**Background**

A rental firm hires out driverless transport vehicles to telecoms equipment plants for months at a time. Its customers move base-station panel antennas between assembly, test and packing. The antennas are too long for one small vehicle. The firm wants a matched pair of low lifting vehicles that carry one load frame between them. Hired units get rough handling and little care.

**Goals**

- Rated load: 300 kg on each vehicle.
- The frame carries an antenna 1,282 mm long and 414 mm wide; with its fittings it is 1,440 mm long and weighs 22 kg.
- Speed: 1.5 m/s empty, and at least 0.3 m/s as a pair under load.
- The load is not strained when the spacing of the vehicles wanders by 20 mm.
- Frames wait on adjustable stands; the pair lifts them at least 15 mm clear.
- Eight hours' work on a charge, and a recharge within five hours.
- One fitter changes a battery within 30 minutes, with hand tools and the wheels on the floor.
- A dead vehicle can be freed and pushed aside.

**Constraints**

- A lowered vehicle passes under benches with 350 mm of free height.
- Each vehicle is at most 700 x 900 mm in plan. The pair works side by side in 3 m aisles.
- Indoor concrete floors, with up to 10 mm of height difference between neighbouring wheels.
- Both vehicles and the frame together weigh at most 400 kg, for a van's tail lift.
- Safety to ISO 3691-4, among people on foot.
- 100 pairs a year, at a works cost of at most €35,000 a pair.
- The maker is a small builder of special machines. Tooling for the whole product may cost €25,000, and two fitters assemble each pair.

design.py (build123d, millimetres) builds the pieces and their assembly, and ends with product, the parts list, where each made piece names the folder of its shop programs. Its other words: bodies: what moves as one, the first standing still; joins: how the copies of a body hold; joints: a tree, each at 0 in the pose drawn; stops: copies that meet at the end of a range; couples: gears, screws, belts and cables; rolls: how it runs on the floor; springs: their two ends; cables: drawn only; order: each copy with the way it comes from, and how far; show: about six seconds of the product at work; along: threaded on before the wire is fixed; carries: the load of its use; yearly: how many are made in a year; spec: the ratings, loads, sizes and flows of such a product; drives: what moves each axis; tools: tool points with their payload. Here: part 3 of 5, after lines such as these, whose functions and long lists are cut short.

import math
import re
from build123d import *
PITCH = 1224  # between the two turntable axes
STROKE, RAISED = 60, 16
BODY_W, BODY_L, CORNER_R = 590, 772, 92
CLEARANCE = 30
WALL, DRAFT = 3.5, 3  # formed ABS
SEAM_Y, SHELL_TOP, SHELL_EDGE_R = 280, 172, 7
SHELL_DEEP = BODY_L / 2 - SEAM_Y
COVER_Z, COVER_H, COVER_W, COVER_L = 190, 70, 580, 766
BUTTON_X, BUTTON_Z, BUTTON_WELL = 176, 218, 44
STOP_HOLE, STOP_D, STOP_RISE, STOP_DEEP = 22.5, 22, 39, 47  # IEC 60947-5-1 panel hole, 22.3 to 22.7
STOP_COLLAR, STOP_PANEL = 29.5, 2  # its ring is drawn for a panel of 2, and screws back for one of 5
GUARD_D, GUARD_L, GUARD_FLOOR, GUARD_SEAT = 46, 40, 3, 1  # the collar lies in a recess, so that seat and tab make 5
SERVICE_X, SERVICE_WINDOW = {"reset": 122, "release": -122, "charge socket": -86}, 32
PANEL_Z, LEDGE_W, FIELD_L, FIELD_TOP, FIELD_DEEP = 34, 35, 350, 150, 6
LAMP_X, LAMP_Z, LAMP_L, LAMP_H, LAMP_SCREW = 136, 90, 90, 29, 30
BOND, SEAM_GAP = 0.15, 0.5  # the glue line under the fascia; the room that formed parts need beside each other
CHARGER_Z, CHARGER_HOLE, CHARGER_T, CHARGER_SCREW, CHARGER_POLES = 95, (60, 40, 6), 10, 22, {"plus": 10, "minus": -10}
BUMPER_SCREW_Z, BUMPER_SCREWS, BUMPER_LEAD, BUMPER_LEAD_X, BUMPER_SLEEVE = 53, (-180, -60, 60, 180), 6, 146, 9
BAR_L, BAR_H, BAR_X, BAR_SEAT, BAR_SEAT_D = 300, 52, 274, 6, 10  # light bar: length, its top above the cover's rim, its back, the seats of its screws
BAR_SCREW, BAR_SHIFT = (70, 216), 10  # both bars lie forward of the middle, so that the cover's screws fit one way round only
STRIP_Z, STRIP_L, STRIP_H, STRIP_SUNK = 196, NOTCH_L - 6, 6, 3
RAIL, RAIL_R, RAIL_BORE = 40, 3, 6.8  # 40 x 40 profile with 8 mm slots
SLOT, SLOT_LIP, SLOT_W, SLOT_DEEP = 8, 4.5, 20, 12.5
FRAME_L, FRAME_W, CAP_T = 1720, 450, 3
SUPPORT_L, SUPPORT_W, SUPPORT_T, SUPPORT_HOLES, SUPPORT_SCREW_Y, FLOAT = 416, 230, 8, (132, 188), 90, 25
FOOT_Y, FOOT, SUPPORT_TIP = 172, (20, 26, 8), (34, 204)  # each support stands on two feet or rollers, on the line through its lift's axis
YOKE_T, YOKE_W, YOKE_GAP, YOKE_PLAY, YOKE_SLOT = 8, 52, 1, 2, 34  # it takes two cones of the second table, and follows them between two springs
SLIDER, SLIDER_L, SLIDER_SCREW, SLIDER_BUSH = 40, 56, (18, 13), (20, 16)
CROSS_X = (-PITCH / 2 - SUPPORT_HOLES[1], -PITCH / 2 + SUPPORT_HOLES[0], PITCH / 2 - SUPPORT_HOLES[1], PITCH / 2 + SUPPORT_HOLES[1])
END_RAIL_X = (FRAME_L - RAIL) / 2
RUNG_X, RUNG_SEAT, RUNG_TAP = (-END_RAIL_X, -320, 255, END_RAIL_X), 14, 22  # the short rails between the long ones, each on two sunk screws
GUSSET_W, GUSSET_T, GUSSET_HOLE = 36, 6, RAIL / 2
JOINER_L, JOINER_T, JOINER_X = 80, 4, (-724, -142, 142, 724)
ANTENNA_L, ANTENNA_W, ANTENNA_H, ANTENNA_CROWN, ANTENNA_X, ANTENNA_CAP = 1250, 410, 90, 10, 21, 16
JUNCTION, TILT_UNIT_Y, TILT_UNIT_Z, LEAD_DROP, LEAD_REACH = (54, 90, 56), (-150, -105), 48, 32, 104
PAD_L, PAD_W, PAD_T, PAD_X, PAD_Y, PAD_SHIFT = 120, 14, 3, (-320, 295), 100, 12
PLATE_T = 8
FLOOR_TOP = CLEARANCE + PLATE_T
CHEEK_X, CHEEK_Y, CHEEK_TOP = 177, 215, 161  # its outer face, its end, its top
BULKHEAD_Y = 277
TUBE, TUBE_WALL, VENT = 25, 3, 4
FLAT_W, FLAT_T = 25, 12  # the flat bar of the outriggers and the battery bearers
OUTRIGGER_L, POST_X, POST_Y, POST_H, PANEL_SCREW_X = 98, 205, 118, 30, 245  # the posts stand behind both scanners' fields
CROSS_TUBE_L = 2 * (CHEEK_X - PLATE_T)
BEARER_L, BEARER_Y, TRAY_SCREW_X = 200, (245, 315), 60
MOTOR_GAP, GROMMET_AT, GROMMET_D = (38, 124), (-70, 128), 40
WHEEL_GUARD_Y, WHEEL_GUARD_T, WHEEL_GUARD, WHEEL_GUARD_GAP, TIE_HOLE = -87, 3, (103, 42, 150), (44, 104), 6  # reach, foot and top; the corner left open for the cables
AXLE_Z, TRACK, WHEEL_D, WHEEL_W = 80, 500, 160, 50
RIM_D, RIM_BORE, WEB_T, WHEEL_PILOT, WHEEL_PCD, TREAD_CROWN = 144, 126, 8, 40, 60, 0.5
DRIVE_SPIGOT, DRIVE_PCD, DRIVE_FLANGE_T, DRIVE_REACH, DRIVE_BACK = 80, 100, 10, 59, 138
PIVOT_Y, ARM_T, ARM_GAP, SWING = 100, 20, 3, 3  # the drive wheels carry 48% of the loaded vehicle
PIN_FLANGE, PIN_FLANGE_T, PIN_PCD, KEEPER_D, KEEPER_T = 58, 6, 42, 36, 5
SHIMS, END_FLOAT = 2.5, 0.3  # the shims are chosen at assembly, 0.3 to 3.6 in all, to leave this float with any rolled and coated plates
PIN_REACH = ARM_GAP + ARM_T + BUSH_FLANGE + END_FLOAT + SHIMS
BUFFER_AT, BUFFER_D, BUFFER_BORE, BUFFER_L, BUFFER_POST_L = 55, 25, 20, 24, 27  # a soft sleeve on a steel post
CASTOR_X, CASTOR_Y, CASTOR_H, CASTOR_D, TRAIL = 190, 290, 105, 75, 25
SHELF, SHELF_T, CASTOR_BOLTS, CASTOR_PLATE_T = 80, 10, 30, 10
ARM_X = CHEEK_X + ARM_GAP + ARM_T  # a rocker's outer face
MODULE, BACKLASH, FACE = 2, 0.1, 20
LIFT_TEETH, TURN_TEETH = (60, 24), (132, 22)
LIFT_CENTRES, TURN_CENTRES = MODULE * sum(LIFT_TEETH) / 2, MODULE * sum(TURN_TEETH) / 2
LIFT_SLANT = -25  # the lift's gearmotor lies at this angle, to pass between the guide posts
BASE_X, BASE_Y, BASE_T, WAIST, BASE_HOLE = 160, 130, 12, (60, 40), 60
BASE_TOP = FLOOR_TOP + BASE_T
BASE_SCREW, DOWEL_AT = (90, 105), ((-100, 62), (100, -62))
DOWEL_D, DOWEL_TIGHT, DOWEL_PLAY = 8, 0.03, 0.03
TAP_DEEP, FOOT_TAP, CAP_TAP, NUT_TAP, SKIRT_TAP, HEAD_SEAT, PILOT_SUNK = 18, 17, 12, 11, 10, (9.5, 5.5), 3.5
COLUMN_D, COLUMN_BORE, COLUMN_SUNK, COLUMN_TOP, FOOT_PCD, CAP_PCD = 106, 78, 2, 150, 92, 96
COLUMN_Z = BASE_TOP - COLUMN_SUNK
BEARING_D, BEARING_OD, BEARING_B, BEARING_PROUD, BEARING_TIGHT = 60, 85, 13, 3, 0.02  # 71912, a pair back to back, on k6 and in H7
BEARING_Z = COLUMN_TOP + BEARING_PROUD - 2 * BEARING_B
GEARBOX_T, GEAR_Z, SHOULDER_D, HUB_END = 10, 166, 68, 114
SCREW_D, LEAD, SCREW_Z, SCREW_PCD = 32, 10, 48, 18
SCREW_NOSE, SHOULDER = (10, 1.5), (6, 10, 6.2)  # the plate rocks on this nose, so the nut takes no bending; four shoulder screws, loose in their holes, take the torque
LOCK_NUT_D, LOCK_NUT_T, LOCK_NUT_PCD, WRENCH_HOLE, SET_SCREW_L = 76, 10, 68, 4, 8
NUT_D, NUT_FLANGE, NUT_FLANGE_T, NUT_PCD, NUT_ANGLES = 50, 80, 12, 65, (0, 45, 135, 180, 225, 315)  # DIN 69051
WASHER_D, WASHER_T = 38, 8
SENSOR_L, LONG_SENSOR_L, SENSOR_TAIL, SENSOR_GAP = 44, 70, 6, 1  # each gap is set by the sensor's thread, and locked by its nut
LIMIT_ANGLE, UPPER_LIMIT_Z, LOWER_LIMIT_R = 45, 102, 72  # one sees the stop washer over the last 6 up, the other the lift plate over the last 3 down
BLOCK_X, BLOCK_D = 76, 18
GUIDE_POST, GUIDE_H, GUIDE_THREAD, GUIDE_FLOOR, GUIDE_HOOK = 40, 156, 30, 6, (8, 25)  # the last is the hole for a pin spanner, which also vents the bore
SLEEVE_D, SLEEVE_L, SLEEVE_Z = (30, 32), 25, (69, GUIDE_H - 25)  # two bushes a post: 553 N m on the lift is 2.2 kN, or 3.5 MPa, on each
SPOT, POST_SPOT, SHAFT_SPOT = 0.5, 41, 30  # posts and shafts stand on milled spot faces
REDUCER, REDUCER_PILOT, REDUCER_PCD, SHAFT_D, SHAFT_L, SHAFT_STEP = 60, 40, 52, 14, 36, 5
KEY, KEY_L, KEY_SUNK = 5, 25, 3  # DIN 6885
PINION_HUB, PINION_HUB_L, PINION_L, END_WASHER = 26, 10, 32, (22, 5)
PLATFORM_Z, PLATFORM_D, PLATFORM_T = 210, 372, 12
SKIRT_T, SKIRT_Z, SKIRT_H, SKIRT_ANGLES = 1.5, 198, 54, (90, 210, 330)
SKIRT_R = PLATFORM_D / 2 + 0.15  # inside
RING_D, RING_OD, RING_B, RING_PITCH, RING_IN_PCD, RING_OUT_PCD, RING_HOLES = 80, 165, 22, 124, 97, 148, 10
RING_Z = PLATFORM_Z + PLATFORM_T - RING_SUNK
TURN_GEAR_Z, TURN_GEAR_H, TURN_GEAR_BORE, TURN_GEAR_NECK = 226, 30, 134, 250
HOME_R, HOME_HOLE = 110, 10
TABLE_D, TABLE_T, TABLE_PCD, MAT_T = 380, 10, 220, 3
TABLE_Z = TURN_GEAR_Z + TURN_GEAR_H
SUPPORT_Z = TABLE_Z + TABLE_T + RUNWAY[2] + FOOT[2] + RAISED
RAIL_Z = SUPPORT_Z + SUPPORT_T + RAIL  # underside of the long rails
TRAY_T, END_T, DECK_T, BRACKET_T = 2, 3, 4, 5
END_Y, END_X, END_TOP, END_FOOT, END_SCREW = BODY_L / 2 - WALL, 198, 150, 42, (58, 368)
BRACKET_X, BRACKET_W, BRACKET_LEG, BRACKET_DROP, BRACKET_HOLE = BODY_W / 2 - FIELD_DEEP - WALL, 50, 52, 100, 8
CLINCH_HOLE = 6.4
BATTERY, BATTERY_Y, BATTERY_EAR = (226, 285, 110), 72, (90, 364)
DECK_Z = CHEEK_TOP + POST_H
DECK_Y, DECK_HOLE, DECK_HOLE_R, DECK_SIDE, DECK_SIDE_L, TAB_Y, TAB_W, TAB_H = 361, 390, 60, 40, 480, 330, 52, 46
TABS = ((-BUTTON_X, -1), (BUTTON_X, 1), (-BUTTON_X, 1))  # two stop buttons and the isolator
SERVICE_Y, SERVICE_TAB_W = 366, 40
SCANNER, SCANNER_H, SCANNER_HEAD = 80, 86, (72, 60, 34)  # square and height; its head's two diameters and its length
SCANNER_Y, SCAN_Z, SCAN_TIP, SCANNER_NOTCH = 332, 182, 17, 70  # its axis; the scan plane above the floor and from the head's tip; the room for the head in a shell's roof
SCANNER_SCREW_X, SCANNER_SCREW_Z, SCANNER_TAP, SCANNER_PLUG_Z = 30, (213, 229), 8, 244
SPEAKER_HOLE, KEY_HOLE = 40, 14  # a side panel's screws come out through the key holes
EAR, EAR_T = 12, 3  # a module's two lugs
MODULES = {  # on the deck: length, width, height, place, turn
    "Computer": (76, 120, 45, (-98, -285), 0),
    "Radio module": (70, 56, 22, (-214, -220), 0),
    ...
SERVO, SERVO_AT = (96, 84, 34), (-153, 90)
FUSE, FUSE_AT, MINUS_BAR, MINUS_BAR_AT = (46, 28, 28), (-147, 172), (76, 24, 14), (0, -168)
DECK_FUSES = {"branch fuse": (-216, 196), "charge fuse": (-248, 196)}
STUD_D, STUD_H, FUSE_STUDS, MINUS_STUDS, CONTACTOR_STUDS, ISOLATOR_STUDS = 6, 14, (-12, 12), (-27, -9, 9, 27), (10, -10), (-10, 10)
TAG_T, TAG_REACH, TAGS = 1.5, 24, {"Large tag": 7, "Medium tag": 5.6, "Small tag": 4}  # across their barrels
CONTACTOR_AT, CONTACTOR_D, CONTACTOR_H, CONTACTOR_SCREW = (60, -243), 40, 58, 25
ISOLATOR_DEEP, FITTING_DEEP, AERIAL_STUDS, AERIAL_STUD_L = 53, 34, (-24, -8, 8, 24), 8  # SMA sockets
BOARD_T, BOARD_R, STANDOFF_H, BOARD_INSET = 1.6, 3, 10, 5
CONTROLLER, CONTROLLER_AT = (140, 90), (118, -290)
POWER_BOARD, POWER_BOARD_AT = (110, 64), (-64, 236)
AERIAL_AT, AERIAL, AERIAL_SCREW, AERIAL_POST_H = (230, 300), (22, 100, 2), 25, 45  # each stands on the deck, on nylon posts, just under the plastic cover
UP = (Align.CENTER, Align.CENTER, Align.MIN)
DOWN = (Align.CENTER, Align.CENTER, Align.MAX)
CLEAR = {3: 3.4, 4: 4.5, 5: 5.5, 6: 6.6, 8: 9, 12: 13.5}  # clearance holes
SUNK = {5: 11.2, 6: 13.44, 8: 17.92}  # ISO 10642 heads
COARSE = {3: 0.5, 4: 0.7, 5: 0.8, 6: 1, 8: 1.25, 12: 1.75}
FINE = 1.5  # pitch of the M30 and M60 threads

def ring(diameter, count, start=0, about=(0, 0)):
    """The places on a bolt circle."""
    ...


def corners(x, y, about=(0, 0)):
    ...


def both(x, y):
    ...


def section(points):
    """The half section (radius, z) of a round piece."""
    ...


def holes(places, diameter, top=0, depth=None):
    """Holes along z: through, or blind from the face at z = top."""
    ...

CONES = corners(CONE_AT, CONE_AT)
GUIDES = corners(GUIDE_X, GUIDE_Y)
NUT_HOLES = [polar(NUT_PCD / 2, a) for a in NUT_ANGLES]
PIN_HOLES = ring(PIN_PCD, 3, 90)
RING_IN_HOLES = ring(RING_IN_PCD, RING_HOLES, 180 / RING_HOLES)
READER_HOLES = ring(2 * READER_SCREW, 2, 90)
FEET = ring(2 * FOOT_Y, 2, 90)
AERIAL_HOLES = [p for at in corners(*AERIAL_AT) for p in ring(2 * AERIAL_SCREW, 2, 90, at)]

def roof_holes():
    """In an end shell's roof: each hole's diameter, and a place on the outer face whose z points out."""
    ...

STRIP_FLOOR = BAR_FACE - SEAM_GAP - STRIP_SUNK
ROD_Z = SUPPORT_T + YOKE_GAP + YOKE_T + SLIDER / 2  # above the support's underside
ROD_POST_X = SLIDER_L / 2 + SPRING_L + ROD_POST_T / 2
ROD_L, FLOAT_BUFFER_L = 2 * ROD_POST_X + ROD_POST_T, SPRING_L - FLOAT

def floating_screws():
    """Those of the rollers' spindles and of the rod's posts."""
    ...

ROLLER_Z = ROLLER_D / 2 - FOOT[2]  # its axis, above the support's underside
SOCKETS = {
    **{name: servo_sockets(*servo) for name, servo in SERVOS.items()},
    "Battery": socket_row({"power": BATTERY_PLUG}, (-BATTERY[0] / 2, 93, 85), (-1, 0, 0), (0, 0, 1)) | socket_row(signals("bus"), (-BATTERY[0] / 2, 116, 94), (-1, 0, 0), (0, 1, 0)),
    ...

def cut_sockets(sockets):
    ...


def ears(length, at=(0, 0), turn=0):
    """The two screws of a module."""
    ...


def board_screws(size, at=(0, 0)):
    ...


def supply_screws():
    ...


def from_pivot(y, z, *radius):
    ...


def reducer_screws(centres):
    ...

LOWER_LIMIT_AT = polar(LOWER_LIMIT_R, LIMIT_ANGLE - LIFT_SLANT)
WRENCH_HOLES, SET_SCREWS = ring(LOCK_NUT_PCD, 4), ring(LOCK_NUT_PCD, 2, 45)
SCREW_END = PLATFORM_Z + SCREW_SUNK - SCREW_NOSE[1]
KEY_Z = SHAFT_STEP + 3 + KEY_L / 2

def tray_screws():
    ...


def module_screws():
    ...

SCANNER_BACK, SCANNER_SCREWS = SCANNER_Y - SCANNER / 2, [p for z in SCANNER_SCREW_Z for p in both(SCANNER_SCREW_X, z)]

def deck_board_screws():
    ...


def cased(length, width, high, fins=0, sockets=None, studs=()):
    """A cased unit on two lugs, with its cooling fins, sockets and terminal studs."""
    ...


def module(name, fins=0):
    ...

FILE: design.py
def aerial_studs():
    """On the radio module's back: the root of each SMA socket."""
    _, width, high, *_ = MODULES["Radio module"]
    return [(x, -width / 2, high / 2) for x in AERIAL_STUDS]


def make_radio_module():
    with BuildPart() as radio:
        add(module("Radio module", fins=5))
        with Locations(*aerial_studs()):
            Cylinder(STUD_D / 2, AERIAL_STUD_L, rotation=(90, 0, 0), align=UP)
    return radio.part


def make_ethernet_switch():
    return module("Ethernet switch")


def make_safety_controller():
    return module("Safety controller")


def make_safety_radio():
    return module("Safety radio")


def make_main_converter():
    return module("Main converter", fins=9)


def make_logic_converter():
    return module("Logic converter", fins=5)


def make_servo_drive():
    """The chassis cheek is its heat sink."""
    return cased(*SERVO, sockets=SOCKETS["Servo drive"])


def make_fuse_holder():
    return cased(*FUSE, studs=FUSE_STUDS)


def make_minus_bar():
    return cased(*MINUS_BAR, studs=MINUS_STUDS)


def make_speaker():
    with BuildPart() as speaker:
        add(module("Speaker"))
        Cone(SPEAKER_HOLE / 2, 6, 7, align=UP, mode=Mode.SUBTRACT)
    return speaker.part


def make_camera():
    with BuildPart() as camera:
        add(module("Camera"))
        with Locations((0, -MODULES["Camera"][1] / 2, BUTTON_Z - DECK_Z - DECK_T)):
            Cylinder(8, 12, rotation=(90, 0, 0), align=UP)
    return camera.part


def make_scanner():
    """It hangs head down on a tab of the deck, and scans through the slot. Origin: on its axis, in the scan plane; its back is on +y."""
    wide, tip, head = SCANNER_HEAD
    with BuildPart() as scanner:
        with BuildSketch(Plane.XY.offset(head - SCAN_TIP)):
            RectangleRounded(SCANNER, SCANNER, 5)
        extrude(amount=SCANNER_H - head)
        revolve(section([(0, head - SCAN_TIP), (wide / 2, head - SCAN_TIP), (tip / 2, -SCAN_TIP, 2), (0, -SCAN_TIP)]), Axis.Z)
        with Locations(*[(x, SCANNER / 2, z - SCAN_Z) for x, z in SCANNER_SCREWS]):
            Cylinder(2.5, SCANNER_TAP, rotation=(90, 0, 0), align=UP, mode=Mode.SUBTRACT)
        cut_sockets(SOCKETS["Scanner"])
    return scanner.part


def make_contactor():
    with BuildPart() as contactor:
        with BuildSketch():
            RectangleRounded(CONTACTOR_D - 10, 2 * CONTACTOR_SCREW + 12, 8)
        extrude(amount=EAR_T)
        holes(ring(2 * CONTACTOR_SCREW, 2, 90), CLEAR[4])
        Cylinder(CONTACTOR_D / 2, CONTACTOR_H, align=UP)
        with Locations(*[(x, 0, CONTACTOR_H) for x in CONTACTOR_STUDS]):
            Cylinder(STUD_D / 2, STUD_H, align=UP)
    return contactor.part


def make_tag(tube):
    """A crimped ring tag; its barrel lies along +x."""
    with BuildPart() as tag:
        with BuildSketch():
            Circle(5.5)
            Rectangle(TAG_REACH - 10, tube - 1, align=(Align.MIN, Align.CENTER))
            Circle(STUD_D / 2 + 0.2, mode=Mode.SUBTRACT)
        extrude(amount=TAG_T)
        with Locations(Pos(TAG_REACH, 0, tube / 2) * Rot(0, 90, 0)):
            Cylinder(tube / 2, 12, align=DOWN)
    return tag.part


def make_precharge_resistor():
    """Its own two tags lie on a contactor's studs, so no thin lead hangs on the drive bus."""
    with BuildPart() as resistor:
        with BuildSketch():
            with Locations(*[(x, 0) for x in CONTACTOR_STUDS]):
                Circle(5.5)
                Rectangle(6, 20, align=(Align.CENTER, Align.MIN))
                Circle(STUD_D / 2 + 0.2, mode=Mode.SUBTRACT)
        extrude(amount=TAG_T)
        with Locations((0, 23, 0)):
            Box(48, 10, 10, align=UP)
    return resistor.part


def make_charger_block():
    with BuildPart() as block:
        with BuildSketch():
            RectangleRounded(CHARGER_HOLE[0] - 1, CHARGER_HOLE[1] - 1, CHARGER_HOLE[2] - 0.5)
        extrude(amount=CHARGER_T)
        holes(both(CHARGER_SCREW, 0), 4, depth=-6)
        for y in CHARGER_POLES.values():
            add(charger_contact(y), mode=Mode.SUBTRACT)
    return block.part


def charger_contact(y):
    with BuildPart(mode=Mode.PRIVATE) as contact:
        with BuildSketch(Plane((0, y, CHARGER_T - 2))):
            RectangleRounded(50, 12, 3)
        extrude(amount=3)
        with BuildSketch(Plane((0, y, CHARGER_T - 2))):  # its foot is moulded into the block
            RectangleRounded(53, 15, 3)
        extrude(amount=-1)
    return contact.part


def make_plus_contact():
    return charger_contact(CHARGER_POLES["plus"])


def make_minus_contact():
    return charger_contact(CHARGER_POLES["minus"])


def make_aerial():
    with BuildPart() as aerial:
        Box(*AERIAL, align=UP)
        holes(ring(2 * AERIAL_SCREW, 2, 90), CLEAR[4])
    return aerial.part


def board(size):
    with BuildPart() as bare:
        with BuildSketch():
            RectangleRounded(*size, BOARD_R)
        extrude(amount=BOARD_T)
        holes(board_screws(size), 3.2)
    return bare.part


def make_controller_board():
    return board(CONTROLLER)


def make_power_board():
    return board(POWER_BOARD)


# ================================================================ standard fasteners
def cap_screw(d, length):
    """ISO 4762."""
    head, key = {3: (5.5, 2.5), 4: (7, 3), 5: (8.5, 4), 6: (10, 5), 8: (13, 6), 12: (18, 10)}[d]
    return screw([(0, d), (head / 2 - 0.1 * d, d), (head / 2, 0.9 * d), (head / 2, 0), (d / 2, 0)], d, length, key)


def button_screw(d, length):
    """ISO 7380."""
    head, high, key = {4: (7.6, 2.2, 2.5), 6: (10.5, 3.3, 4)}[d]
    return screw([(0, high), (0.25 * head, high), (0.45 * head, 0.45 * high), (head / 2, 0.15 * high), (head / 2, 0), (d / 2, 0)], d, length, key)


def sunk_screw(d, length):
    """ISO 10642."""
    return screw([(0, 0), (SUNK[d] / 2, 0), (d / 2, (d - SUNK[d]) / 2)], d, length, {5: 3, 6: 4, 8: 5}[d])


def make_set_screw():
    """ISO 4026 M4."""
    return screw([(0, 0), (2, 0)], 4, SET_SCREW_L, 2)


def make_shoulder_screw():
    """ISO 7379; its shoulder seats at z = 0."""
    r, length = SHOULDER[0] / 2, SHOULDER[1]
    return screw([(0, length + 4.5), (4.6, length + 4.5), (5, length + 4.1), (5, length), (r, length), (r, 0), (2.5, 0)], 5, 9.5, 3)


def screw(head, d, length, key):
    with BuildPart() as part:
        revolve(section([*head, (d / 2, 0.1 * d - length), (0.4 * d, -length), (0, -length)]), Axis.Z)
        with BuildSketch(Plane.XY.offset(head[0][1])):
            RegularPolygon(key / 2, 6, major_radius=False)
        extrude(amount=-0.4 * d, mode=Mode.SUBTRACT)
    return part.part


def make_dowel():
    with BuildPart() as dowel:
        Cylinder(DOWEL_D / 2, 16, align=UP)
        chamfer(dowel.edges().filter_by(GeomType.CIRCLE), 0.8)
    return dowel.part


def hexagon_bar(across, length):
    with BuildPart() as bar:
        Cylinder(0.59 * across, length, align=UP)
        chamfer(bar.edges().filter_by(GeomType.CIRCLE), 0.08 * across)
        with BuildSketch():
            RegularPolygon(across / 2, 6, major_radius=False, rotation=30)
        extrude(amount=length, mode=Mode.INTERSECT)
    return bar.part


def standoff(d, across, high, stud):
    """Male-female, with an undercut behind its stud."""
    r, pitch = d / 2, COARSE[d]
    neck = r - 0.65 * pitch
    with BuildPart() as part:
        add(hexagon_bar(across, high))
        revolve(section([(0, 0), (neck, 0), (neck, -1.5 * pitch), (r, -1.5 * pitch), (r, 0.6 * pitch - stud), (r - 0.6 * pitch, -stud), (0, -stud)]), Axis.Z)
        holes([(0, 0)], d, high, 2 * d)
    return part.part


def make_cover_post():
    return standoff(6, 10, POST_H, 10)


def make_board_standoff():
    return standoff(3, 5.5, STANDOFF_H, 6)


def make_aerial_post():
    return standoff(4, 7, AERIAL_POST_H, 6)


def make_lock_nut():
    """ISO 7040 M8, with its nylon insert."""
    with BuildPart() as nut:
        add(hexagon_bar(13, 6.8))
        revolve(section([(0, 6.8), (6.1, 6.8), (6.1, 9.2, 0.9), (0, 9.2)]), Axis.Z)
        Hole(4)
    return nut.part


def make_stud_nut():
    """DIN 6923 M6, serrated."""
    with BuildPart() as nut:
        add(hexagon_bar(10, 6))
        revolve(section([(0, 0), (7.1, 0), (7.1, 1.1), (4.5, 2.2), (0, 2.2)]), Axis.Z)
        Hole(STUD_D / 2)
    return nut.part


def make_clinch_nut():
    shank = CLINCH_HOLE / 2
    with BuildPart() as nut:
        revolve(section([(2.5, -0.9), (shank, -0.9), (shank, 0), (4.35, 0), (4.35, 2), (2.5, 2)]), Axis.Z)
    return nut.part


# ================================================================ where the copies stand
FLEET = {"A": Pos(-PITCH / 2, 0, 0), "B": Pos(PITCH / 2, 0, 0)}
COPIES = []  # name, piece, vehicle, unit, place
HERE, OVER, ROUND = Location(), Rot(180, 0, 0), Rot(0, 0, 180)


def seat(piece, unit, *places, on="AB"):
    """Copies of a piece in a unit of both vehicles, or (on=None) of the carrier."""
    for vehicle in on or [None]:
        for place in places:
            number = sum(copy[1] == piece for copy in COPIES) + 1
            COPIES.append((f"{piece}-{number}", piece, vehicle, unit, FLEET.get(vehicle, HERE) * place))


def spots(frame, places, z=0, turn=HERE):
    return [frame * Pos(x, y, z) * turn for x, y in places]


def facing(origin, z_dir, x_dir):
    return Plane(origin, x_dir, z_dir).location


def upright(x, y=0, z=0):
    """A plate that stands along the vehicle, its thickness toward +x."""
    return facing((x, y, z), (1, 0, 0), (0, 1, 0))


# chassis
FLOOR, ON_FLOOR, TUBE_Z = Pos(0, 0, CLEARANCE), Pos(0, 0, FLOOR_TOP), CHEEK_TOP - TUBE / 2
CHEEKS = {"left": upright(-CHEEK_X, PIVOT_Y, AXLE_Z), "right": upright(CHEEK_X - PLATE_T, PIVOT_Y, AXLE_Z)}
SIDES = {"left": -1, "right": 1}
seat("Floor plate", "chassis", FLOOR)
seat("Cheek", "chassis", *CHEEKS.values())
seat("Bulkhead", "chassis", Pos(0, PLATE_T - BULKHEAD_Y, AXLE_Z) * Rot(90, 0, 0))
seat("Outrigger", "chassis", *[turn * Pos(CHEEK_X, y, CHEEK_TOP) for turn in (ROUND, HERE) for y in (-POST_Y, POST_Y)])
seat("Cross tube", "chassis", upright(-CROSS_TUBE_L / 2, TUBE / 2 - CHEEK_Y, TUBE_Z))
seat("Stay", "chassis", Pos(0, -CHEEK_Y, TUBE_Z) * Rot(90, 0, 0))
seat("Battery bearer", "chassis", *[Pos(0, y, FLOOR_TOP + FLAT_T / 2) for y in BEARER_Y])
seat("Wheel guard", "chassis", *[facing((s * CHEEK_X, WHEEL_GUARD_Y - (s < 0) * WHEEL_GUARD_T, 0), (0, -s, 0), (s, 0, 0)) for s in SIDES.values()])
seat("Wheel arch", "chassis", *[turn * Pos(CHEEK_X, 0, SHELL_TOP) for turn in (ROUND, HERE)])
seat("Grommet", "chassis", *[cheek * Pos(*from_pivot(*GROMMET_AT)) for cheek in CHEEKS.values()])
seat("Dowel", "chassis", *spots(FLOOR, DOWEL_AT, 1))

# rockers, end beam, wheels and castors; a pivot's z points out along its pin
PIVOTS = {f"{side} rocker": facing((s * CHEEK_X, PIVOT_Y, AXLE_Z), (s, 0, 0), (0, 1, 0)) for side, s in SIDES.items()}
PIVOTS["end beam"] = Pos(0, -BULKHEAD_Y, AXLE_Z) * Rot(90, 0, 0)
for arm, pivot in PIVOTS.items():
    pin = pivot * (ROUND if arm == "left rocker" else HERE)
    seat("Pivot pin", f"{arm} pivot", pin)
    seat("Pin screw", f"{arm} pivot", *spots(pin, PIN_HOLES, -PLATE_T - PIN_FLANGE_T, OVER))
    seat("Thrust washer", f"{arm} pivot", pivot)
    seat("Shim pack", f"{arm} pivot", pivot * Pos(0, 0, PIN_REACH - SHIMS))
    seat("Keeper", f"{arm} pivot", pivot * Pos(0, 0, PIN_REACH))
    seat("Keeper screw", f"{arm} pivot", pivot * Pos(0, 0, PIN_REACH + KEEPER_T))
    seat("Buffer", f"{arm} pivot", pivot * Pos(BUFFER_AT, 0, 0))
    seat("Buffer post", f"{arm} pivot", pivot * Pos(BUFFER_AT, 0, 0))
    seat("Buffer screw", f"{arm} pivot", pivot * Pos(BUFFER_AT, 0, BUFFER_POST_L))
    seat("Pivot bush", arm, pivot * Pos(0, 0, ARM_GAP) * OVER, pivot * Pos(0, 0, ARM_GAP + ARM_T))
seat("End beam", "end beam", PIVOTS["end beam"] * Pos(0, 0, ARM_GAP))
for side, s in SIDES.items():
    drive = facing((s * ARM_X, 0, AXLE_Z), (s, 0, 0), (0, s, 0))
    seat("Rocker", f"{side} rocker", upright(s * (ARM_X - ARM_T / 2) - ARM_T / 2, PIVOT_Y, AXLE_Z))
    seat("Wheel drive case", f"{side} rocker", drive)
    seat("Wheel drive screw", f"{side} rocker", *spots(drive, ring(DRIVE_PCD, 4, 45), DRIVE_FLANGE_T))
    seat("Wheel drive output", f"{side} wheel", drive)
    seat("Wheel hub", f"{side} wheel", drive * Pos(0, 0, DRIVE_REACH))
    seat("Tyre", f"{side} wheel", drive * Pos(0, 0, TRACK / 2 - ARM_X))
    seat("Wheel screw", f"{side} wheel", *spots(drive, ring(WHEEL_PCD, 6), DRIVE_REACH + WEB_T))
CASTORS = dict(zip(("front right", "front left", "rear left", "rear right"), zip(corners(CASTOR_X, CASTOR_Y), ("right rocker", "left rocker", "end beam", "end beam"))))
for corner, ((x, y), arm) in CASTORS.items():
    top = Pos(x, y, CASTOR_H)
    seat("Castor shelf", arm, top)
    seat("Castor plate", arm, top)
    seat("Castor screw", arm, *spots(top, corners(CASTOR_BOLTS, CASTOR_BOLTS), SHELF_T))
    seat("Castor nut", arm, *spots(top, corners(CASTOR_BOLTS, CASTOR_BOLTS), -CASTOR_PLATE_T, OVER))
    seat("Castor fork", f"{corner} swivel", top)
    seat("Castor wheels", f"{corner} castor", upright(x, y - TRAIL, CASTOR_D / 2))

# lift
GEARBOX = Rot(0, 0, LIFT_SLANT) * Pos(0, 0, COLUMN_TOP)
LIFT_GEAR = Rot(0, 0, LIFT_SLANT - 90) * Pos(0, 0, GEAR_Z)
PLATFORM = Pos(0, 0, PLATFORM_Z + RAISED)
seat("Lift base", "lift", ON_FLOOR)
seat("Base screw", "lift", *spots(FLOOR, corners(*BASE_SCREW), 0, OVER))
seat("Column", "lift", Pos(0, 0, COLUMN_Z))
seat("Column screw", "lift", *spots(ON_FLOOR, ring(FOOT_PCD, 4), 0, OVER))
UPPER_LIMIT = Rot(0, 0, LIMIT_ANGLE) * Pos(0, 0, UPPER_LIMIT_Z) * Rot(0, 90, 0)
seat("Upper limit sensor", "lift", UPPER_LIMIT * Pos(0, 0, WASHER_D / 2 + SENSOR_GAP))
seat("Sensor nut", "lift", UPPER_LIMIT * Pos(0, 0, COLUMN_D / 2))
seat("Lower limit sensor", "gearbox", GEARBOX * Pos(*LOWER_LIMIT_AT, PLATFORM_Z - SENSOR_GAP - COLUMN_TOP) * OVER)
seat("Sensor nut", "gearbox", GEARBOX * Pos(*LOWER_LIMIT_AT, GEARBOX_T))
seat("Lift bearing outer ring", "lift", *[Pos(0, 0, BEARING_Z + k * BEARING_B) for k in (0, 1)])
seat("Lift bearing inner ring", "lift gear", *[Pos(0, 0, BEARING_Z + k * BEARING_B) for k in (0, 1)])
seat("Gearbox plate", "lift", GEARBOX)
seat("Gearbox screw", "lift", *spots(Pos(0, 0, COLUMN_TOP) * Rot(0, 0, LIFT_SLANT), ring(CAP_PCD, 6), GEARBOX_T))
seat("Stop block", "lift", *spots(GEARBOX, both(BLOCK_X, 0), GEARBOX_T))
seat("Stop block screw", "lift", *spots(GEARBOX, both(BLOCK_X, 0), 0, OVER))
seat("Lift motor", "lift", GEARBOX * Pos(0, -LIFT_CENTRES, 0))
seat("Lift motor screw", "lift", *spots(GEARBOX, reducer_screws(LIFT_CENTRES), GEARBOX_T))
seat("Lift gear", "lift gear", LIFT_GEAR)
seat("Bearing washer", "lift gear", Pos(0, 0, BEARING_Z - 1))
seat("Round nut", "lift gear", Pos(0, 0, BEARING_Z - 1))
seat("Set screw", "lift gear", *spots(HERE, SET_SCREWS, BEARING_Z - 1 - SET_SCREW_L, OVER))
seat("Ball nut", "lift gear", LIFT_GEAR * Pos(0, 0, FACE))
seat("Ball nut screw", "lift gear", *spots(LIFT_GEAR, NUT_HOLES, FACE + NUT_FLANGE_T))
seat("Guide post", "lift", *spots(HERE, GUIDES, BASE_TOP - SPOT))

for name, z in zip(("Lower guide bush", "Upper guide bush"), SLEEVE_Z):
    seat(name, "lift", *spots(HERE, GUIDES, BASE_TOP - SPOT + z))
seat("Ball screw", "platform", Pos(0, 0, SCREW_END + RAISED))
seat("Ball screw end screw", "platform", *spots(HERE, ring(SCREW_PCD, 4, 45), SCREW_END + RAISED))
seat("Stop washer", "platform", Pos(0, 0, SCREW_Z + RAISED) * OVER)
seat("Stop washer screw", "platform", Pos(0, 0, SCREW_Z + RAISED - WASHER_T) * OVER)
seat("Guide shaft", "platform", *spots(PLATFORM, GUIDES, SPOT))
seat("Guide screw", "platform", *spots(PLATFORM, GUIDES, PLATFORM_T))
seat("Lift plate", "platform", PLATFORM)
seat("Skirt", "platform", Pos(0, 0, SKIRT_Z + RAISED))
seat("Skirt screw", "platform", *[PLATFORM * Rot(0, 0, a) * Pos(SKIRT_R + SKIRT_T, 0, PLATFORM_T / 2) * Rot(0, 90, 0) for a in SKIRT_ANGLES])

# turntable
SLEWING, TABLE = Pos(0, 0, RING_Z + RAISED), Pos(0, 0, TABLE_Z + RAISED)
seat("Turn motor", "platform", PLATFORM * Pos(0, -TURN_CENTRES, 0) * ROUND)
seat("Turn motor screw", "platform", *spots(PLATFORM, reducer_screws(TURN_CENTRES), PLATFORM_T - HEAD_SEAT[1]))
seat("Home sensor", "platform", Pos(-HOME_R, 0, TURN_GEAR_Z + RAISED - SENSOR_GAP) * OVER)
seat("Sensor nut", "platform", PLATFORM * Pos(-HOME_R, 0, 0) * OVER)
seat("Slewing inner ring", "platform", SLEWING)
seat("Inner ring screw", "platform", *spots(PLATFORM, RING_IN_HOLES, 0, OVER))
seat("Board standoff", "platform", *spots(PLATFORM, READER_HOLES, PLATFORM_T))
seat("Code reader", "platform", PLATFORM * Pos(0, 0, PLATFORM_T + STANDOFF_H))
seat("Board screw", "platform", *spots(PLATFORM, READER_HOLES, PLATFORM_T + STANDOFF_H + EAR_T))
seat("Slewing outer ring", "table", SLEWING)
seat("Outer ring screw", "table", *spots(SLEWING, ring(RING_OUT_PCD, RING_HOLES), 5.4, OVER))
seat("Turn gear", "table", Pos(0, 0, TURN_GEAR_Z + RAISED))
seat("Load plate", "table", TABLE)
seat("Load plate screw", "table", *spots(TABLE, ring(TABLE_PCD, 6, 30), TABLE_T))
seat("Load mat", "table", TABLE * Pos(0, 0, TABLE_T))
seat("Pane", "table", TABLE * Pos(0, 0, TABLE_T))
seat("Runway", "table", *spots(TABLE, FEET, TABLE_T))
seat("Cone", "table", *spots(TABLE, CONES, TABLE_T))
seat("Cone screw", "table", *spots(TABLE, CONES, 0, OVER))
PINIONS = {"Lift": GEARBOX * Pos(0, -LIFT_CENTRES, 0) * Rot(0, 0, 90 + 180 / LIFT_TEETH[1]), "Turn": PLATFORM * Pos(0, -TURN_CENTRES, 0) * Rot(0, 0, 90 + 180 / TURN_TEETH[1])}
for axis, shaft in PINIONS.items():
    unit = f"{axis.lower()} pinion"
    seat(f"{axis} motor shaft", unit, shaft)
    seat("Key", unit, shaft * Pos(SHAFT_D / 2 - KEY_SUNK, 0, KEY_Z) * Rot(0, 90, 0))
    seat(f"{axis} pinion", unit, shaft * Pos(0, 0, SHAFT_STEP + PINION_HUB_L))
    seat("Pinion washer", unit, shaft * Pos(0, 0, SHAFT_STEP + PINION_L))
    seat("Pinion screw", unit, shaft * Pos(0, 0, SHAFT_STEP + PINION_L + END_WASHER[1]))

# supply and drives
TRAY = Pos(0, 0, BASE_TOP)
seat("Battery tray", "supply", TRAY)
seat("Clinch nut", "supply", *spots(TRAY, both(*BATTERY_EAR), 0, OVER))
seat("Tray screw", "supply", *spots(TRAY, tray_screws(), TRAY_T))
seat("Battery", "supply", TRAY * Pos(0, BATTERY_Y, TRAY_T))
seat("Battery screw", "supply", *spots(TRAY, both(*BATTERY_EAR), TRAY_T + 3))
CONTACTORS, FUSE_HOLDER, BUS_BAR = spots(ON_FLOOR, both(*CONTACTOR_AT), 0, Rot(0, 0, 90)), ON_FLOOR * Pos(*FUSE_AT) * Rot(0, 0, 90), ON_FLOOR * Pos(*MINUS_BAR_AT)
seat("Contactor", "supply", *CONTACTORS)
seat("Precharge resistor", "supply", CONTACTORS[1] * Pos(0, 0, CONTACTOR_H) * ROUND)
seat("Fuse holder", "supply", FUSE_HOLDER)
seat("Minus bar", "supply", BUS_BAR)
seat("Module screw", "supply", *spots(ON_FLOOR, supply_screws(), EAR_T))
for side, s in SIDES.items():
    drive = facing((s * CHEEK_X, *SERVO_AT), (s, 0, 0), (0, s, 0))
    seat("Servo drive", f"{side} drive", drive)
    seat("Module screw", f"{side} drive", *spots(drive, ears(SERVO[0]), EAR_T))

# deck
DECK = Pos(0, 0, DECK_Z + DECK_T)
seat("Cover post", "posts", *spots(HERE, corners(POST_X, POST_Y), CHEEK_TOP))
seat("Deck", "deck", Pos(0, 0, DECK_Z))
seat("Deck screw", "deck", *spots(DECK, corners(POST_X, POST_Y)))
for name, (*_, at, turn) in MODULES.items():
    seat(name, "deck", DECK * Pos(*at) * Rot(0, 0, turn))
for turn in (ROUND, HERE):
    seat("Scanner", "deck", turn * Pos(0, -SCANNER_Y, SCAN_Z))
    seat("Scanner screw", "deck", *[turn * Pos(x, DECK_T - SCANNER_BACK, z) * Rot(-90, 0, 0) for x, z in SCANNER_SCREWS])
BRANCH_FUSES = dict(zip(DECK_FUSES, spots(DECK, DECK_FUSES.values(), 0, Rot(0, 0, 90))))
seat("Branch fuse holder", "deck", *BRANCH_FUSES.values())
seat("Aerial post", "deck", *spots(DECK, AERIAL_HOLES))
seat("Aerial", "deck", *spots(DECK, corners(*AERIAL_AT), AERIAL_POST_H))
seat("Aerial screw", "deck", *spots(DECK, AERIAL_HOLES, AERIAL_POST_H + AERIAL[2]))
seat("Module screw", "deck", *spots(DECK, module_screws(), EAR_T))
seat("Board standoff", "deck", *spots(DECK, deck_board_screws()))
seat("Controller board", "deck", DECK * Pos(*CONTROLLER_AT, STANDOFF_H))
seat("Power board", "deck", DECK * Pos(*POWER_BOARD_AT, STANDOFF_H))
seat("Board screw", "deck", *spots(DECK, deck_board_screws(), STANDOFF_H + BOARD_T))
SWITCHES = {"rear stop": ("Stop button", "head"), "front stop": ("Stop button", "head"), "isolator": ("Isolator", "knob")}
for (unit, (kind, grip)), (x, way) in zip(SWITCHES.items(), TABS):
    tab = facing((x, way * TAB_Y, BUTTON_Z), (0, way, 0), (0, 0, 1))
    seat("Button guard", unit, tab)
    seat(f"{kind} nut", unit, tab * Pos(0, 0, STOP_PANEL - DECK_T))
    for part in ("body", grip, "contacts"):
        seat(f"{kind} {part}", unit, tab * Pos(0, 0, GUARD_SEAT))
ISOLATOR_BACK = tab * Pos(0, 0, GUARD_SEAT - ISOLATOR_DEEP) * OVER
PANEL_FITTINGS = {"reset": ("Reset button body", "Reset button cap"), "release": ("Brake key body", "Brake key cylinder"), "charge socket": ("Charge socket",)}
for unit, parts in PANEL_FITTINGS.items():
    tab = facing((SERVICE_X[unit], SERVICE_Y, BUTTON_Z), (0, 1, 0), (0, 0, 1))
    seat("Panel nut", unit, tab * Pos(0, 0, STOP_PANEL - DECK_T))
    for part in parts:
        seat(part, unit, tab)

# ring tags, one on another, and a nut on each stud
TAGGED = {}  # where each tag's lead starts
LARGE, MEDIUM, SMALL = TAGS


def studs(unit, face, places, *stacks, under=0):
    """Each stack lists the tags on one stud: the lead's name, the tag and its angle."""
    for x, tags in zip(places, stacks):
        for k, (label, kind, angle) in enumerate(tags, under):
            place = face * Pos(x, 0, k * TAG_T) * Rot(0, 0, angle)
            seat(kind, unit, place)
            TAGGED[label] = (unit, place * Pos(TAG_REACH, 0, TAGS[kind] / 2) * Rot(0, 90, 0))
        seat("Stud nut", unit, face * Pos(x, 0, (under + len(tags)) * TAG_T))


studs("supply", FUSE_HOLDER * Pos(0, 0, FUSE[2]), FUSE_STUDS, [("fuse/in", LARGE, 180)], [("fuse/out", LARGE, 0)])
studs("supply", BUS_BAR * Pos(0, 0, MINUS_BAR[2]), MINUS_STUDS, [("minus bar/battery", LARGE, 180)], [("minus bar/left", MEDIUM, 270)], [("minus bar/board", SMALL, 270)], [("minus bar/right", MEDIUM, 0)])
studs("supply", CONTACTORS[0] * Pos(0, 0, CONTACTOR_H), CONTACTOR_STUDS, [("first contactor/in", LARGE, 90)], [("first contactor/out", LARGE, 270)])
studs("supply", CONTACTORS[1] * Pos(0, 0, CONTACTOR_H), CONTACTOR_STUDS, [("second contactor/left", MEDIUM, 90), ("second contactor/right", MEDIUM, 0)], [("second contactor/in", LARGE, 90)], under=1)
studs("isolator", ISOLATOR_BACK, ISOLATOR_STUDS, [("isolator/in", LARGE, 270), ("isolator/charge", MEDIUM, 90)], [("isolator/out", LARGE, 270), ("isolator/branch", MEDIUM, 90)])
for fuse, holder in BRANCH_FUSES.items():
    studs("deck", holder * Pos(0, 0, FUSE[2]), FUSE_STUDS, [(f"{fuse}/out", SMALL, 180)], [(f"{fuse}/in", MEDIUM, 0)])

# skin
for unit, turn in (("rear end", HERE), ("front end", ROUND)):
    shell = turn * Pos(0, -SEAM_Y, 0) * Rot(90, 0, 0)
    inside = shell * Pos(0, 0, SHELL_DEEP - WALL)
    seat("Rear shell" if turn is HERE else "Front shell", unit, shell)
    seat("End frame", unit, turn * ROUND * Pos(0, END_Y, FLOOR_TOP))
    seat("Shell screw", unit, *[shell * place for d, place in roof_holes() if d == CLEAR[4]])
    seat("End screw", unit, *spots(turn * ON_FLOOR, both(END_SCREW[0], -END_SCREW[1]), END_T))
    seat("Fascia", unit, shell * Pos(0, 0, SHELL_DEEP + BOND))
    seat("Lamp body", unit, *spots(inside, both(LAMP_X, LAMP_Z)))
    seat("Lamp lens", unit, *spots(inside, both(LAMP_X, LAMP_Z)))
    seat("Lamp screw", unit, *spots(inside, [p for s in (-LAMP_SCREW, LAMP_SCREW) for p in both(LAMP_X + s, LAMP_Z)], -END_T, OVER))
    seat("Bumper", unit, turn * Pos(0, -SEAM_Y - BOND, CLEARANCE))
    seat("Bumper screw", unit, *spots(inside, [(x, BUMPER_SCREW_Z) for x in BUMPER_SCREWS], -END_T, OVER))
for name in ("Charging block", "Plus contact", "Minus contact"):
    seat(name, "front end", inside * Pos(0, CHARGER_Z, 0))
seat("Lamp screw", "front end", *spots(inside, both(CHARGER_SCREW, CHARGER_Z), -END_T, OVER))
for unit, turn in (("right panel", HERE), ("left panel", ROUND)):
    seat("Side panel", unit, turn * upright(BODY_W / 2 - LEDGE_W))
    seat("Panel bracket", unit, *spots(turn, [(BRACKET_X, -POST_Y), (BRACKET_X, POST_Y)], CHEEK_TOP + BRACKET_T))
    seat("Panel screw", unit, *spots(turn, [(PANEL_SCREW_X, -POST_Y), (PANEL_SCREW_X, POST_Y)], CHEEK_TOP + BRACKET_T))
    seat("Light bar", "cover", Pos(0, BAR_SHIFT) * turn * upright(BAR_X, 0, COVER_Z) * Rot(0, -90, 0))
    seat("Cover screw", "cover", *[Pos(0, BAR_SHIFT) * turn * upright(BAR_X + BAR_SEAT, y, BAR_SCREW[1]) for y in (-BAR_SCREW[0], BAR_SCREW[0])])
    seat("Strip rail", "deck", turn * upright(BAR_X, 0, COVER_Z) * Rot(0, -90, 0))
    for name, vehicle in (("Blue light strip", "A"), ("Green light strip", "B")):
        seat(name, "deck", turn * Pos(BAR_X + STRIP_FLOOR, 0, STRIP_Z) * Rot(90, 0, 0), on=vehicle)
seat("Top cover", "cover", Pos(0, 0, COVER_Z))

# a plug in each socket
PLUGGED = []  # plug, the copy that holds it, the socket's label
for host, piece, vehicle, unit, place in list(COPIES):
    for label, (kind, socket) in SOCKETS.get(piece, {}).items():
        seat(kind, unit, FLEET[vehicle].inverse() * place * socket, on=vehicle)
        PLUGGED.append((COPIES[-1][0], host, label))


# carrier frame
def t_bolt(unit, face, thickness, screw="Frame screw"):
    """A screw through a plate of that thickness, and its hammer nut; face lies on the slot, with x along it."""
    seat("Hammer nut", unit, face * Pos(0, 0, -SLOT_LIP), on=None)
    seat(screw, unit, face * Pos(0, 0, thickness), on=None)


def gusset(corner, first, second):
    seat("Corner bracket", "frame", corner, on=None)
    t_bolt(first, corner * Pos(GUSSET_HOLE, 0, 0), GUSSET_T)
    t_bolt(second, corner * Pos(0, 0, GUSSET_HOLE) * facing((0, 0, 0), (1, 0, 0), (0, 1, 0) if second.startswith("cross") else (0, 0, 1)), GUSSET_T)


RAIL_Y = (FRAME_W - RAIL) / 2
RAILS = {f"long rail {k}": ("Long rail", facing((0, s * RAIL_Y, RAIL_Z + RAIL / 2), (1, 0, 0), (0, s, 0))) for k, s in enumerate((-1, 1))}
RAILS |= {f"cross rail {k}": ("Cross rail", Pos(x, 0, RAIL_Z - RAIL / 2) * Rot(90, 0, 0)) for k, x in enumerate(CROSS_X)}
RAILS |= {f"end rail {k}": ("End rail", Pos(x, 0, RAIL_Z + RAIL / 2) * Rot(90, 0, 0)) for k, x in enumerate(RUNG_X)}
for unit, (name, place) in RAILS.items():
    seat(name, unit, place, on=None)
    if name != "End rail":
        ends = [OVER] if unit == "cross rail 0" else [HERE, OVER]
        seat("Rail cap", "frame", *[place * end * Pos(0, 0, (FRAME_L if name == "Long rail" else FRAME_W) / 2) for end in ends], on=None)
for j, t in enumerate((-1, 1)):
    for k, x in enumerate(CROSS_X):
        for s in (-1, 1):
            gusset(facing((x + s * RAIL / 2, t * RAIL_Y, RAIL_Z), (0, 0, -1), (s, 0, 0)), f"long rail {j}", f"cross rail {k}")
    seat("Rail screw", "frame", *[facing((x, t * (RAIL_Y + RAIL / 2 - SLOT_DEEP), RAIL_Z + RAIL / 2), (0, t, 0), (1, 0, 0)) for x in RUNG_X], on=None)
    for k, s in ((0, -1), (len(RUNG_X) - 1, 1)):
        gusset(facing((s * (END_RAIL_X - RAIL / 2), t * (RAIL_Y - RAIL / 2), RAIL_Z + RAIL / 2), (0, -t, 0), (-s, 0, 0)), f"long rail {j}", f"end rail {k}")
for x in JOINER_X:
    face = Pos(x, -FRAME_W / 2, RAIL_Z + RAIL / 2) * Rot(90, 0, 0)
    seat("Joining plate", "frame", face, on=None)
    t_bolt("long rail 0", face * Pos(-JOINER_L / 4, 0, 0), JOINER_T, "Joining screw")
FIXED, FLOATING = (FLEET[v] * Pos(0, 0, SUPPORT_Z) for v in FLEET)
ROLLERS = dict(zip(("far roller", "near roller"), spots(FLOATING, FEET, ROLLER_Z)))
seat("Fixed support", "fixed support", FIXED, on=None)
seat("Support foot", "fixed support", *spots(FIXED, FEET, -FOOT[2]), on=None)
seat("Code tag", "fixed support", FIXED * OVER, on=None)
seat("Floating support", "floating support", FLOATING, on=None)
seat("Code tag", "floating support", FLOATING * OVER, on=None)
for unit, centre in ROLLERS.items():
    seat("Roller spindle", f"{unit}'s spindle", centre * Rot(0, 0, 90) * OVER, on=None)
    seat("Roller inner ring", f"{unit}'s spindle", centre * Rot(90, 0, 0), on=None)
    seat("Roller outer ring", unit, centre * Rot(90, 0, 0), on=None)
seat("Support screw", "floating support", *spots(FLOATING, floating_screws(), 0, OVER), on=None)
YOKE = FLOATING * Pos(0, 0, SUPPORT_T + YOKE_GAP)
ROD_ENDS = [FLOATING * Pos(0, 0, ROD_Z) * Rot(0, angle, 0) for angle in (-90, 90)]  # from the rod's middle; z points out along it
seat("Yoke", "yoke", YOKE, on=None)
seat("Slider", "yoke", YOKE * Pos(0, 0, YOKE_T), on=None)
seat("Support screw", "yoke", *spots(YOKE, corners(*SLIDER_SCREW), 0, OVER), on=None)
seat("Float rod", "rod", ROD_ENDS[1], on=None)
seat("Rod post", "rod", *spots(FLOATING, both(ROD_POST_X, 0), SUPPORT_T), on=None)
for end in ROD_ENDS:
    seat("Slider bush", "yoke", end * Pos(0, 0, SLIDER_L / 2 - SLIDER_BUSH[1] - 0.5), on=None)
    seat("Float spring", "rod", end * Pos(0, 0, SLIDER_L / 2), on=None)
    seat("Float buffer", "rod", end * Pos(0, 0, SLIDER_L / 2 + FLOAT), on=None)
    seat("Keeper", "rod", end * Pos(0, 0, ROD_L / 2), on=None)
    seat("Keeper screw", "rod", end * Pos(0, 0, ROD_L / 2 + KEEPER_T), on=None)
for k, x in enumerate(CROSS_X):
    for y in (-SUPPORT_SCREW_Y, SUPPORT_SCREW_Y):
        t_bolt(f"cross rail {k}", facing((x, y, SUPPORT_Z + SUPPORT_T), (0, 0, -1), (0, 1, 0)), SUPPORT_T, "Support screw")
for k, s in enumerate((-1, 1)):
    seat("Antenna pad", f"on long rail {k}", *[Pos(x, s * (RAIL_Y - PAD_SHIFT), RAIL_Z + RAIL) for x in PAD_X], on=None)
for k, s in ((1, -1), (2, 1)):
    seat("Antenna pad", f"on end rail {k}", *[Pos(RUNG_X[k] + s * PAD_SHIFT, y, RAIL_Z + RAIL) * Rot(0, 0, 90) for y in (-PAD_Y, PAD_Y)], on=None)

# the load
ANTENNA = Pos(ANTENNA_X, 0, RAIL_Z + RAIL + PAD_T)
FITTINGS = [ANTENNA * facing((-ANTENNA_L / 2 - ANTENNA_CAP, y, TILT_UNIT_Z), (-1, 0, 0), (0, 0, 1)) for y in TILT_UNIT_Y]
seat("Antenna radome", "load", ANTENNA, on=None)
seat("Antenna cap", "load", *[ANTENNA * turn * Pos(ANTENNA_L / 2, 0, 0) for turn in (HERE, ROUND)], on=None)
seat("Antenna tilt unit", "load", *FITTINGS, on=None)
seat("Antenna lead", "load", *FITTINGS, on=None)
seat("Antenna junction box", "load", FITTINGS[0] * Pos(-LEAD_DROP, (TILT_UNIT_Y[1] - TILT_UNIT_Y[0]) / 2, LEAD_REACH), on=None)


def placed(piece, shape):
    return [place * shape for _, name, _, _, place in COPIES if name == piece]


def named(vehicle, *pieces, unit=None):
    return [name for name, piece, on, part, _ in COPIES if on == vehicle and (piece in pieces or not pieces) and unit in (None, part)]


def one(vehicle, piece, unit=None):
    return named(vehicle, piece, unit=unit)[0]


PLACE = {name: place for name, *_, place in COPIES}


# ================================================================ pieces
def tapped(d, places, z, depth, pitch=None, male=False):
    return [{"male": male, "d": d, "pitch": pitch or COARSE[d], "from": [x, y, z], "to": [x, y, z + depth]} for x, y in places]


def stud_threads(places, z, length=STUD_H):
    return tapped(STUD_D, [(x, 0) for x in places], z, length, male=True)


BLUE, BLACK, POWDER, GREY = "#2a7fdc paint", "#232326 plastic", "black paint", "#8a8f96 paint"
WHEEL_DRIVE = "wheel drive: brushless servo motor 48 V 400 W with a 24 V spring brake of 1.27 N m for emergency stops of 137 J, 2500-line encoder, PL d speed encoder and 16:1 planetary reducer"
LIFT_DRIVE = "servo gearmotor 48 V 200 W with 24 V brake, multi-turn encoder and 10:1 right-angle reducer"
TURN_DRIVE = "servo gearmotor 48 V 200 W with 24 V brake, encoder and 40:1 right-angle reducer"
CASTOR = "twin-wheel swivel castor 75 x 20 polyurethane, 105 high, 200 kg"
BALL_SCREW = "ball screw and nut 32 x 10 with wipers, thread 164.5 long, ends machined to order, 47.1 kN"
LIFT_BEARING = "angular contact ball bearing 71912, 60 x 85 x 13"
SLEWING_RING = "bolted crossed roller bearing 80 x 165 x 22, static 50.9 kN"
SENSOR, SENSOR_THREAD = "inductive proximity sensor M8 x 1, range 2 mm, 24 V", tapped(8, [(0, 0)], 0, SENSOR_L - SENSOR_TAIL, 1, True)
LONG_SENSOR = "long inductive proximity sensor M8 x 1, range 4 mm, 24 V"
STOP_BUTTON, STOP_THREAD = "emergency stop button 22 mm, 30 mm head, key release, 2 NC", tapped(STOP_D, [(0, 0)], -0.5, -12.5, 1.5, True)
ISOLATOR = "rotary isolator switch 63 A 60 V DC, 22 mm"
RESET, BRAKE_KEY = "push button 22 mm, blue, 24 V, 1 NO", "key switch 22 mm, two positions, 24 V, 1 NO and 1 NC"
ROLLER = "yoke track roller NATR 15 PP, 15 x 35 x 19, cylindrical, sealed"
LAMP, STRIP = "amber LED marker lamp 24 V 1 W, 90 x 29, with brass inserts", "RGB LED strip in a diffuser, 24 V 2 W, self-adhesive"
CHARGER = "charging contact block, 2 poles, 60 V 10 A, with brass inserts"
LOAD = "base station panel antenna with tilt units"
BUMPER_THREADS = [{"male": False, "d": 5, "pitch": 0.8, "from": [x, -SHELL_DEEP, BUMPER_SCREW_Z - CLEARANCE], "to": [x, -SHELL_DEEP - 8, BUMPER_SCREW_Z - CLEARANCE]} for x in BUMPER_SCREWS]
SCANNER_THREADS = [{"male": False, "d": 5, "pitch": 0.8, "from": [x, SCANNER / 2, z - SCAN_Z], "to": [x, SCANNER / 2 - SCANNER_TAP, z - SCAN_Z]} for x, z in SCANNER_SCREWS]
PIECES = {
    "Top cover": {"folder": "top_cover", "material": "ABS", "finish": BLUE},
    "Rear shell": {"folder": "rear_shell", "material": "ABS", "finish": BLACK},
    "Front shell": {"folder": "front_shell", "material": "ABS", "finish": BLACK},
    "Fascia": {"folder": "fascia", "material": "ABS", "finish": BLUE},
    "Side panel": {"folder": "side_panel", "material": "ABS", "finish": BLUE},
    "Light bar": {"folder": "light_bar", "material": "ABS", "finish": BLACK},
    "Strip rail": {"folder": "strip_rail", "material": "ABS", "finish": BLACK},
    "Button guard": {"folder": "button_guard", "material": "acetal (POM)", "finish": BLACK},
    "Floor plate": {"folder": "floor_plate", "material": "mild steel S235", "finish": POWDER},
    "Cheek": {"folder": "cheek", "material": "mild steel S235", "finish": POWDER},
    "Bulkhead": {"folder": "bulkhead", "material": "mild steel S235", "finish": POWDER},
    "Outrigger": {"folder": "outrigger", "material": "mild steel S235", "finish": POWDER},
    "Cross tube": {"folder": "cross_tube", "material": "mild steel S235", "finish": POWDER},
    "Stay": {"folder": "stay", "material": "mild steel S235", "finish": POWDER},
    "Battery bearer": {"folder": "battery_bearer", "material": "mild steel S235", "finish": POWDER},
    "Wheel guard": {"folder": "wheel_guard", "material": "mild steel S235", "finish": POWDER},
    "Wheel arch": {"folder": "wheel_arch", "material": "mild steel S235", "finish": POWDER},
    "Rocker": {"folder": "rocker", "material": "mild steel S235", "finish": GREY},
    "End beam": {"folder": "end_beam", "material": "mild steel S235", "finish": GREY},
    "Castor shelf": {"folder": "castor_shelf", "material": "mild steel S235", "finish": GREY},
    "Pivot pin": {"folder": "pivot_pin", "material": "alloy steel 42CrMo4", "finish": "ground steel"},
    "Keeper": {"folder": "keeper", "material": "mild steel S235", "finish": "zinc steel"},
    "Buffer": {"folder": "buffer", "material": "TPU", "finish": "#d9a520 plastic"},
    "Buffer post": {"folder": "buffer_post", "material": "steel C45", "finish": "zinc steel"},
    "Wheel hub": {"folder": "wheel_hub", "material": "steel C45", "finish": "zinc steel"},
    "Tyre": {"folder": "tyre", "material": "TPU", "finish": "#8c2f26 plastic"},
    "Lift base": {"folder": "lift_base", "material": "mild steel S235", "finish": "zinc steel", "threads": tapped(GUIDE_THREAD, GUIDES, BASE_T - SPOT, SPOT - BASE_T, FINE)},
    "Column": {"folder": "column", "material": "steel C45", "finish": "blackened steel"},
    "Gearbox plate": {"folder": "gearbox_plate", "material": "mild steel S235", "finish": "zinc steel", "threads": tapped(8, [LOWER_LIMIT_AT], 0, GEARBOX_T, 1)},
    "Lift gear": {"folder": "lift_gear", "material": "alloy steel 42CrMo4", "finish": "bright steel", "threads": tapped(BEARING_D, [(0, 0)], HUB_END - GEAR_Z, BEARING_Z - 3.5 - HUB_END, FINE, True)},
    "Round nut": {"folder": "round_nut", "material": "steel C45", "finish": "blackened steel", "threads": tapped(BEARING_D, [(0, 0)], 0, -LOCK_NUT_T, FINE)},
    "Lift pinion": {"folder": "lift_pinion", "material": "alloy steel 42CrMo4", "finish": "bright steel"},
    "Pinion washer": {"folder": "pinion_washer", "material": "mild steel S235", "finish": "zinc steel"},
    "Stop washer": {"folder": "stop_washer", "material": "structural steel S355", "finish": "zinc steel"},
    "Stop block": {"folder": "stop_block", "material": "steel C45", "finish": "zinc steel"},
    "Guide post": {"folder": "guide_post", "material": "steel C45", "finish": "blackened steel", "threads": tapped(GUIDE_THREAD, [(0, 0)], -3, 4 - BASE_T, FINE, True)},
    "Guide shaft": {"folder": "guide_shaft", "material": "hardened shaft steel", "finish": "ground steel"},
    "Lift plate": {"folder": "lift_plate", "material": "mild steel S235", "finish": "zinc steel"},
    "Skirt": {"folder": "skirt", "material": "steel DC01", "finish": POWDER},
    "Turn gear": {"folder": "turn_gear", "material": "alloy steel 42CrMo4", "finish": "bright steel"},
    "Turn pinion": {"folder": "turn_pinion", "material": "alloy steel 42CrMo4", "finish": "bright steel"},
    "Load plate": {"folder": "load_plate", "material": "mild steel S235", "finish": POWDER},
    "Load mat": {"folder": "load_mat", "material": "rubber NBR", "finish": "black rubber"},
    "Runway": {"folder": "runway", "material": "stainless spring steel 301", "finish": "grey steel"},
    "Pane": {"folder": "pane", "material": "acrylic", "finish": "clear"},
    "Cone": {"folder": "cone", "material": "steel C45", "finish": "blackened steel"},
    "End frame": {"folder": "end_frame", "material": "mild steel S235", "finish": POWDER},
    "Panel bracket": {"folder": "panel_bracket", "material": "mild steel S235", "finish": "zinc steel"},
    "Battery tray": {"folder": "battery_tray", "material": "steel DC01", "finish": "zinc steel"},
    "Deck": {"folder": "deck", "material": "mild steel S235", "finish": POWDER},
    "Controller board": {"folder": "controller_board", "material": "FR4", "finish": "green"},
    "Power board": {"folder": "power_board", "material": "FR4", "finish": "green"},
    "Long rail": {"folder": "long_rail", "material": "aluminium 6063-T6", "finish": "anodised aluminium"},
    "Cross rail": {"folder": "cross_rail", "material": "aluminium 6063-T6", "finish": "anodised aluminium"},
    "End rail": {"folder": "end_rail", "material": "aluminium 6063-T6", "finish": "anodised aluminium"},
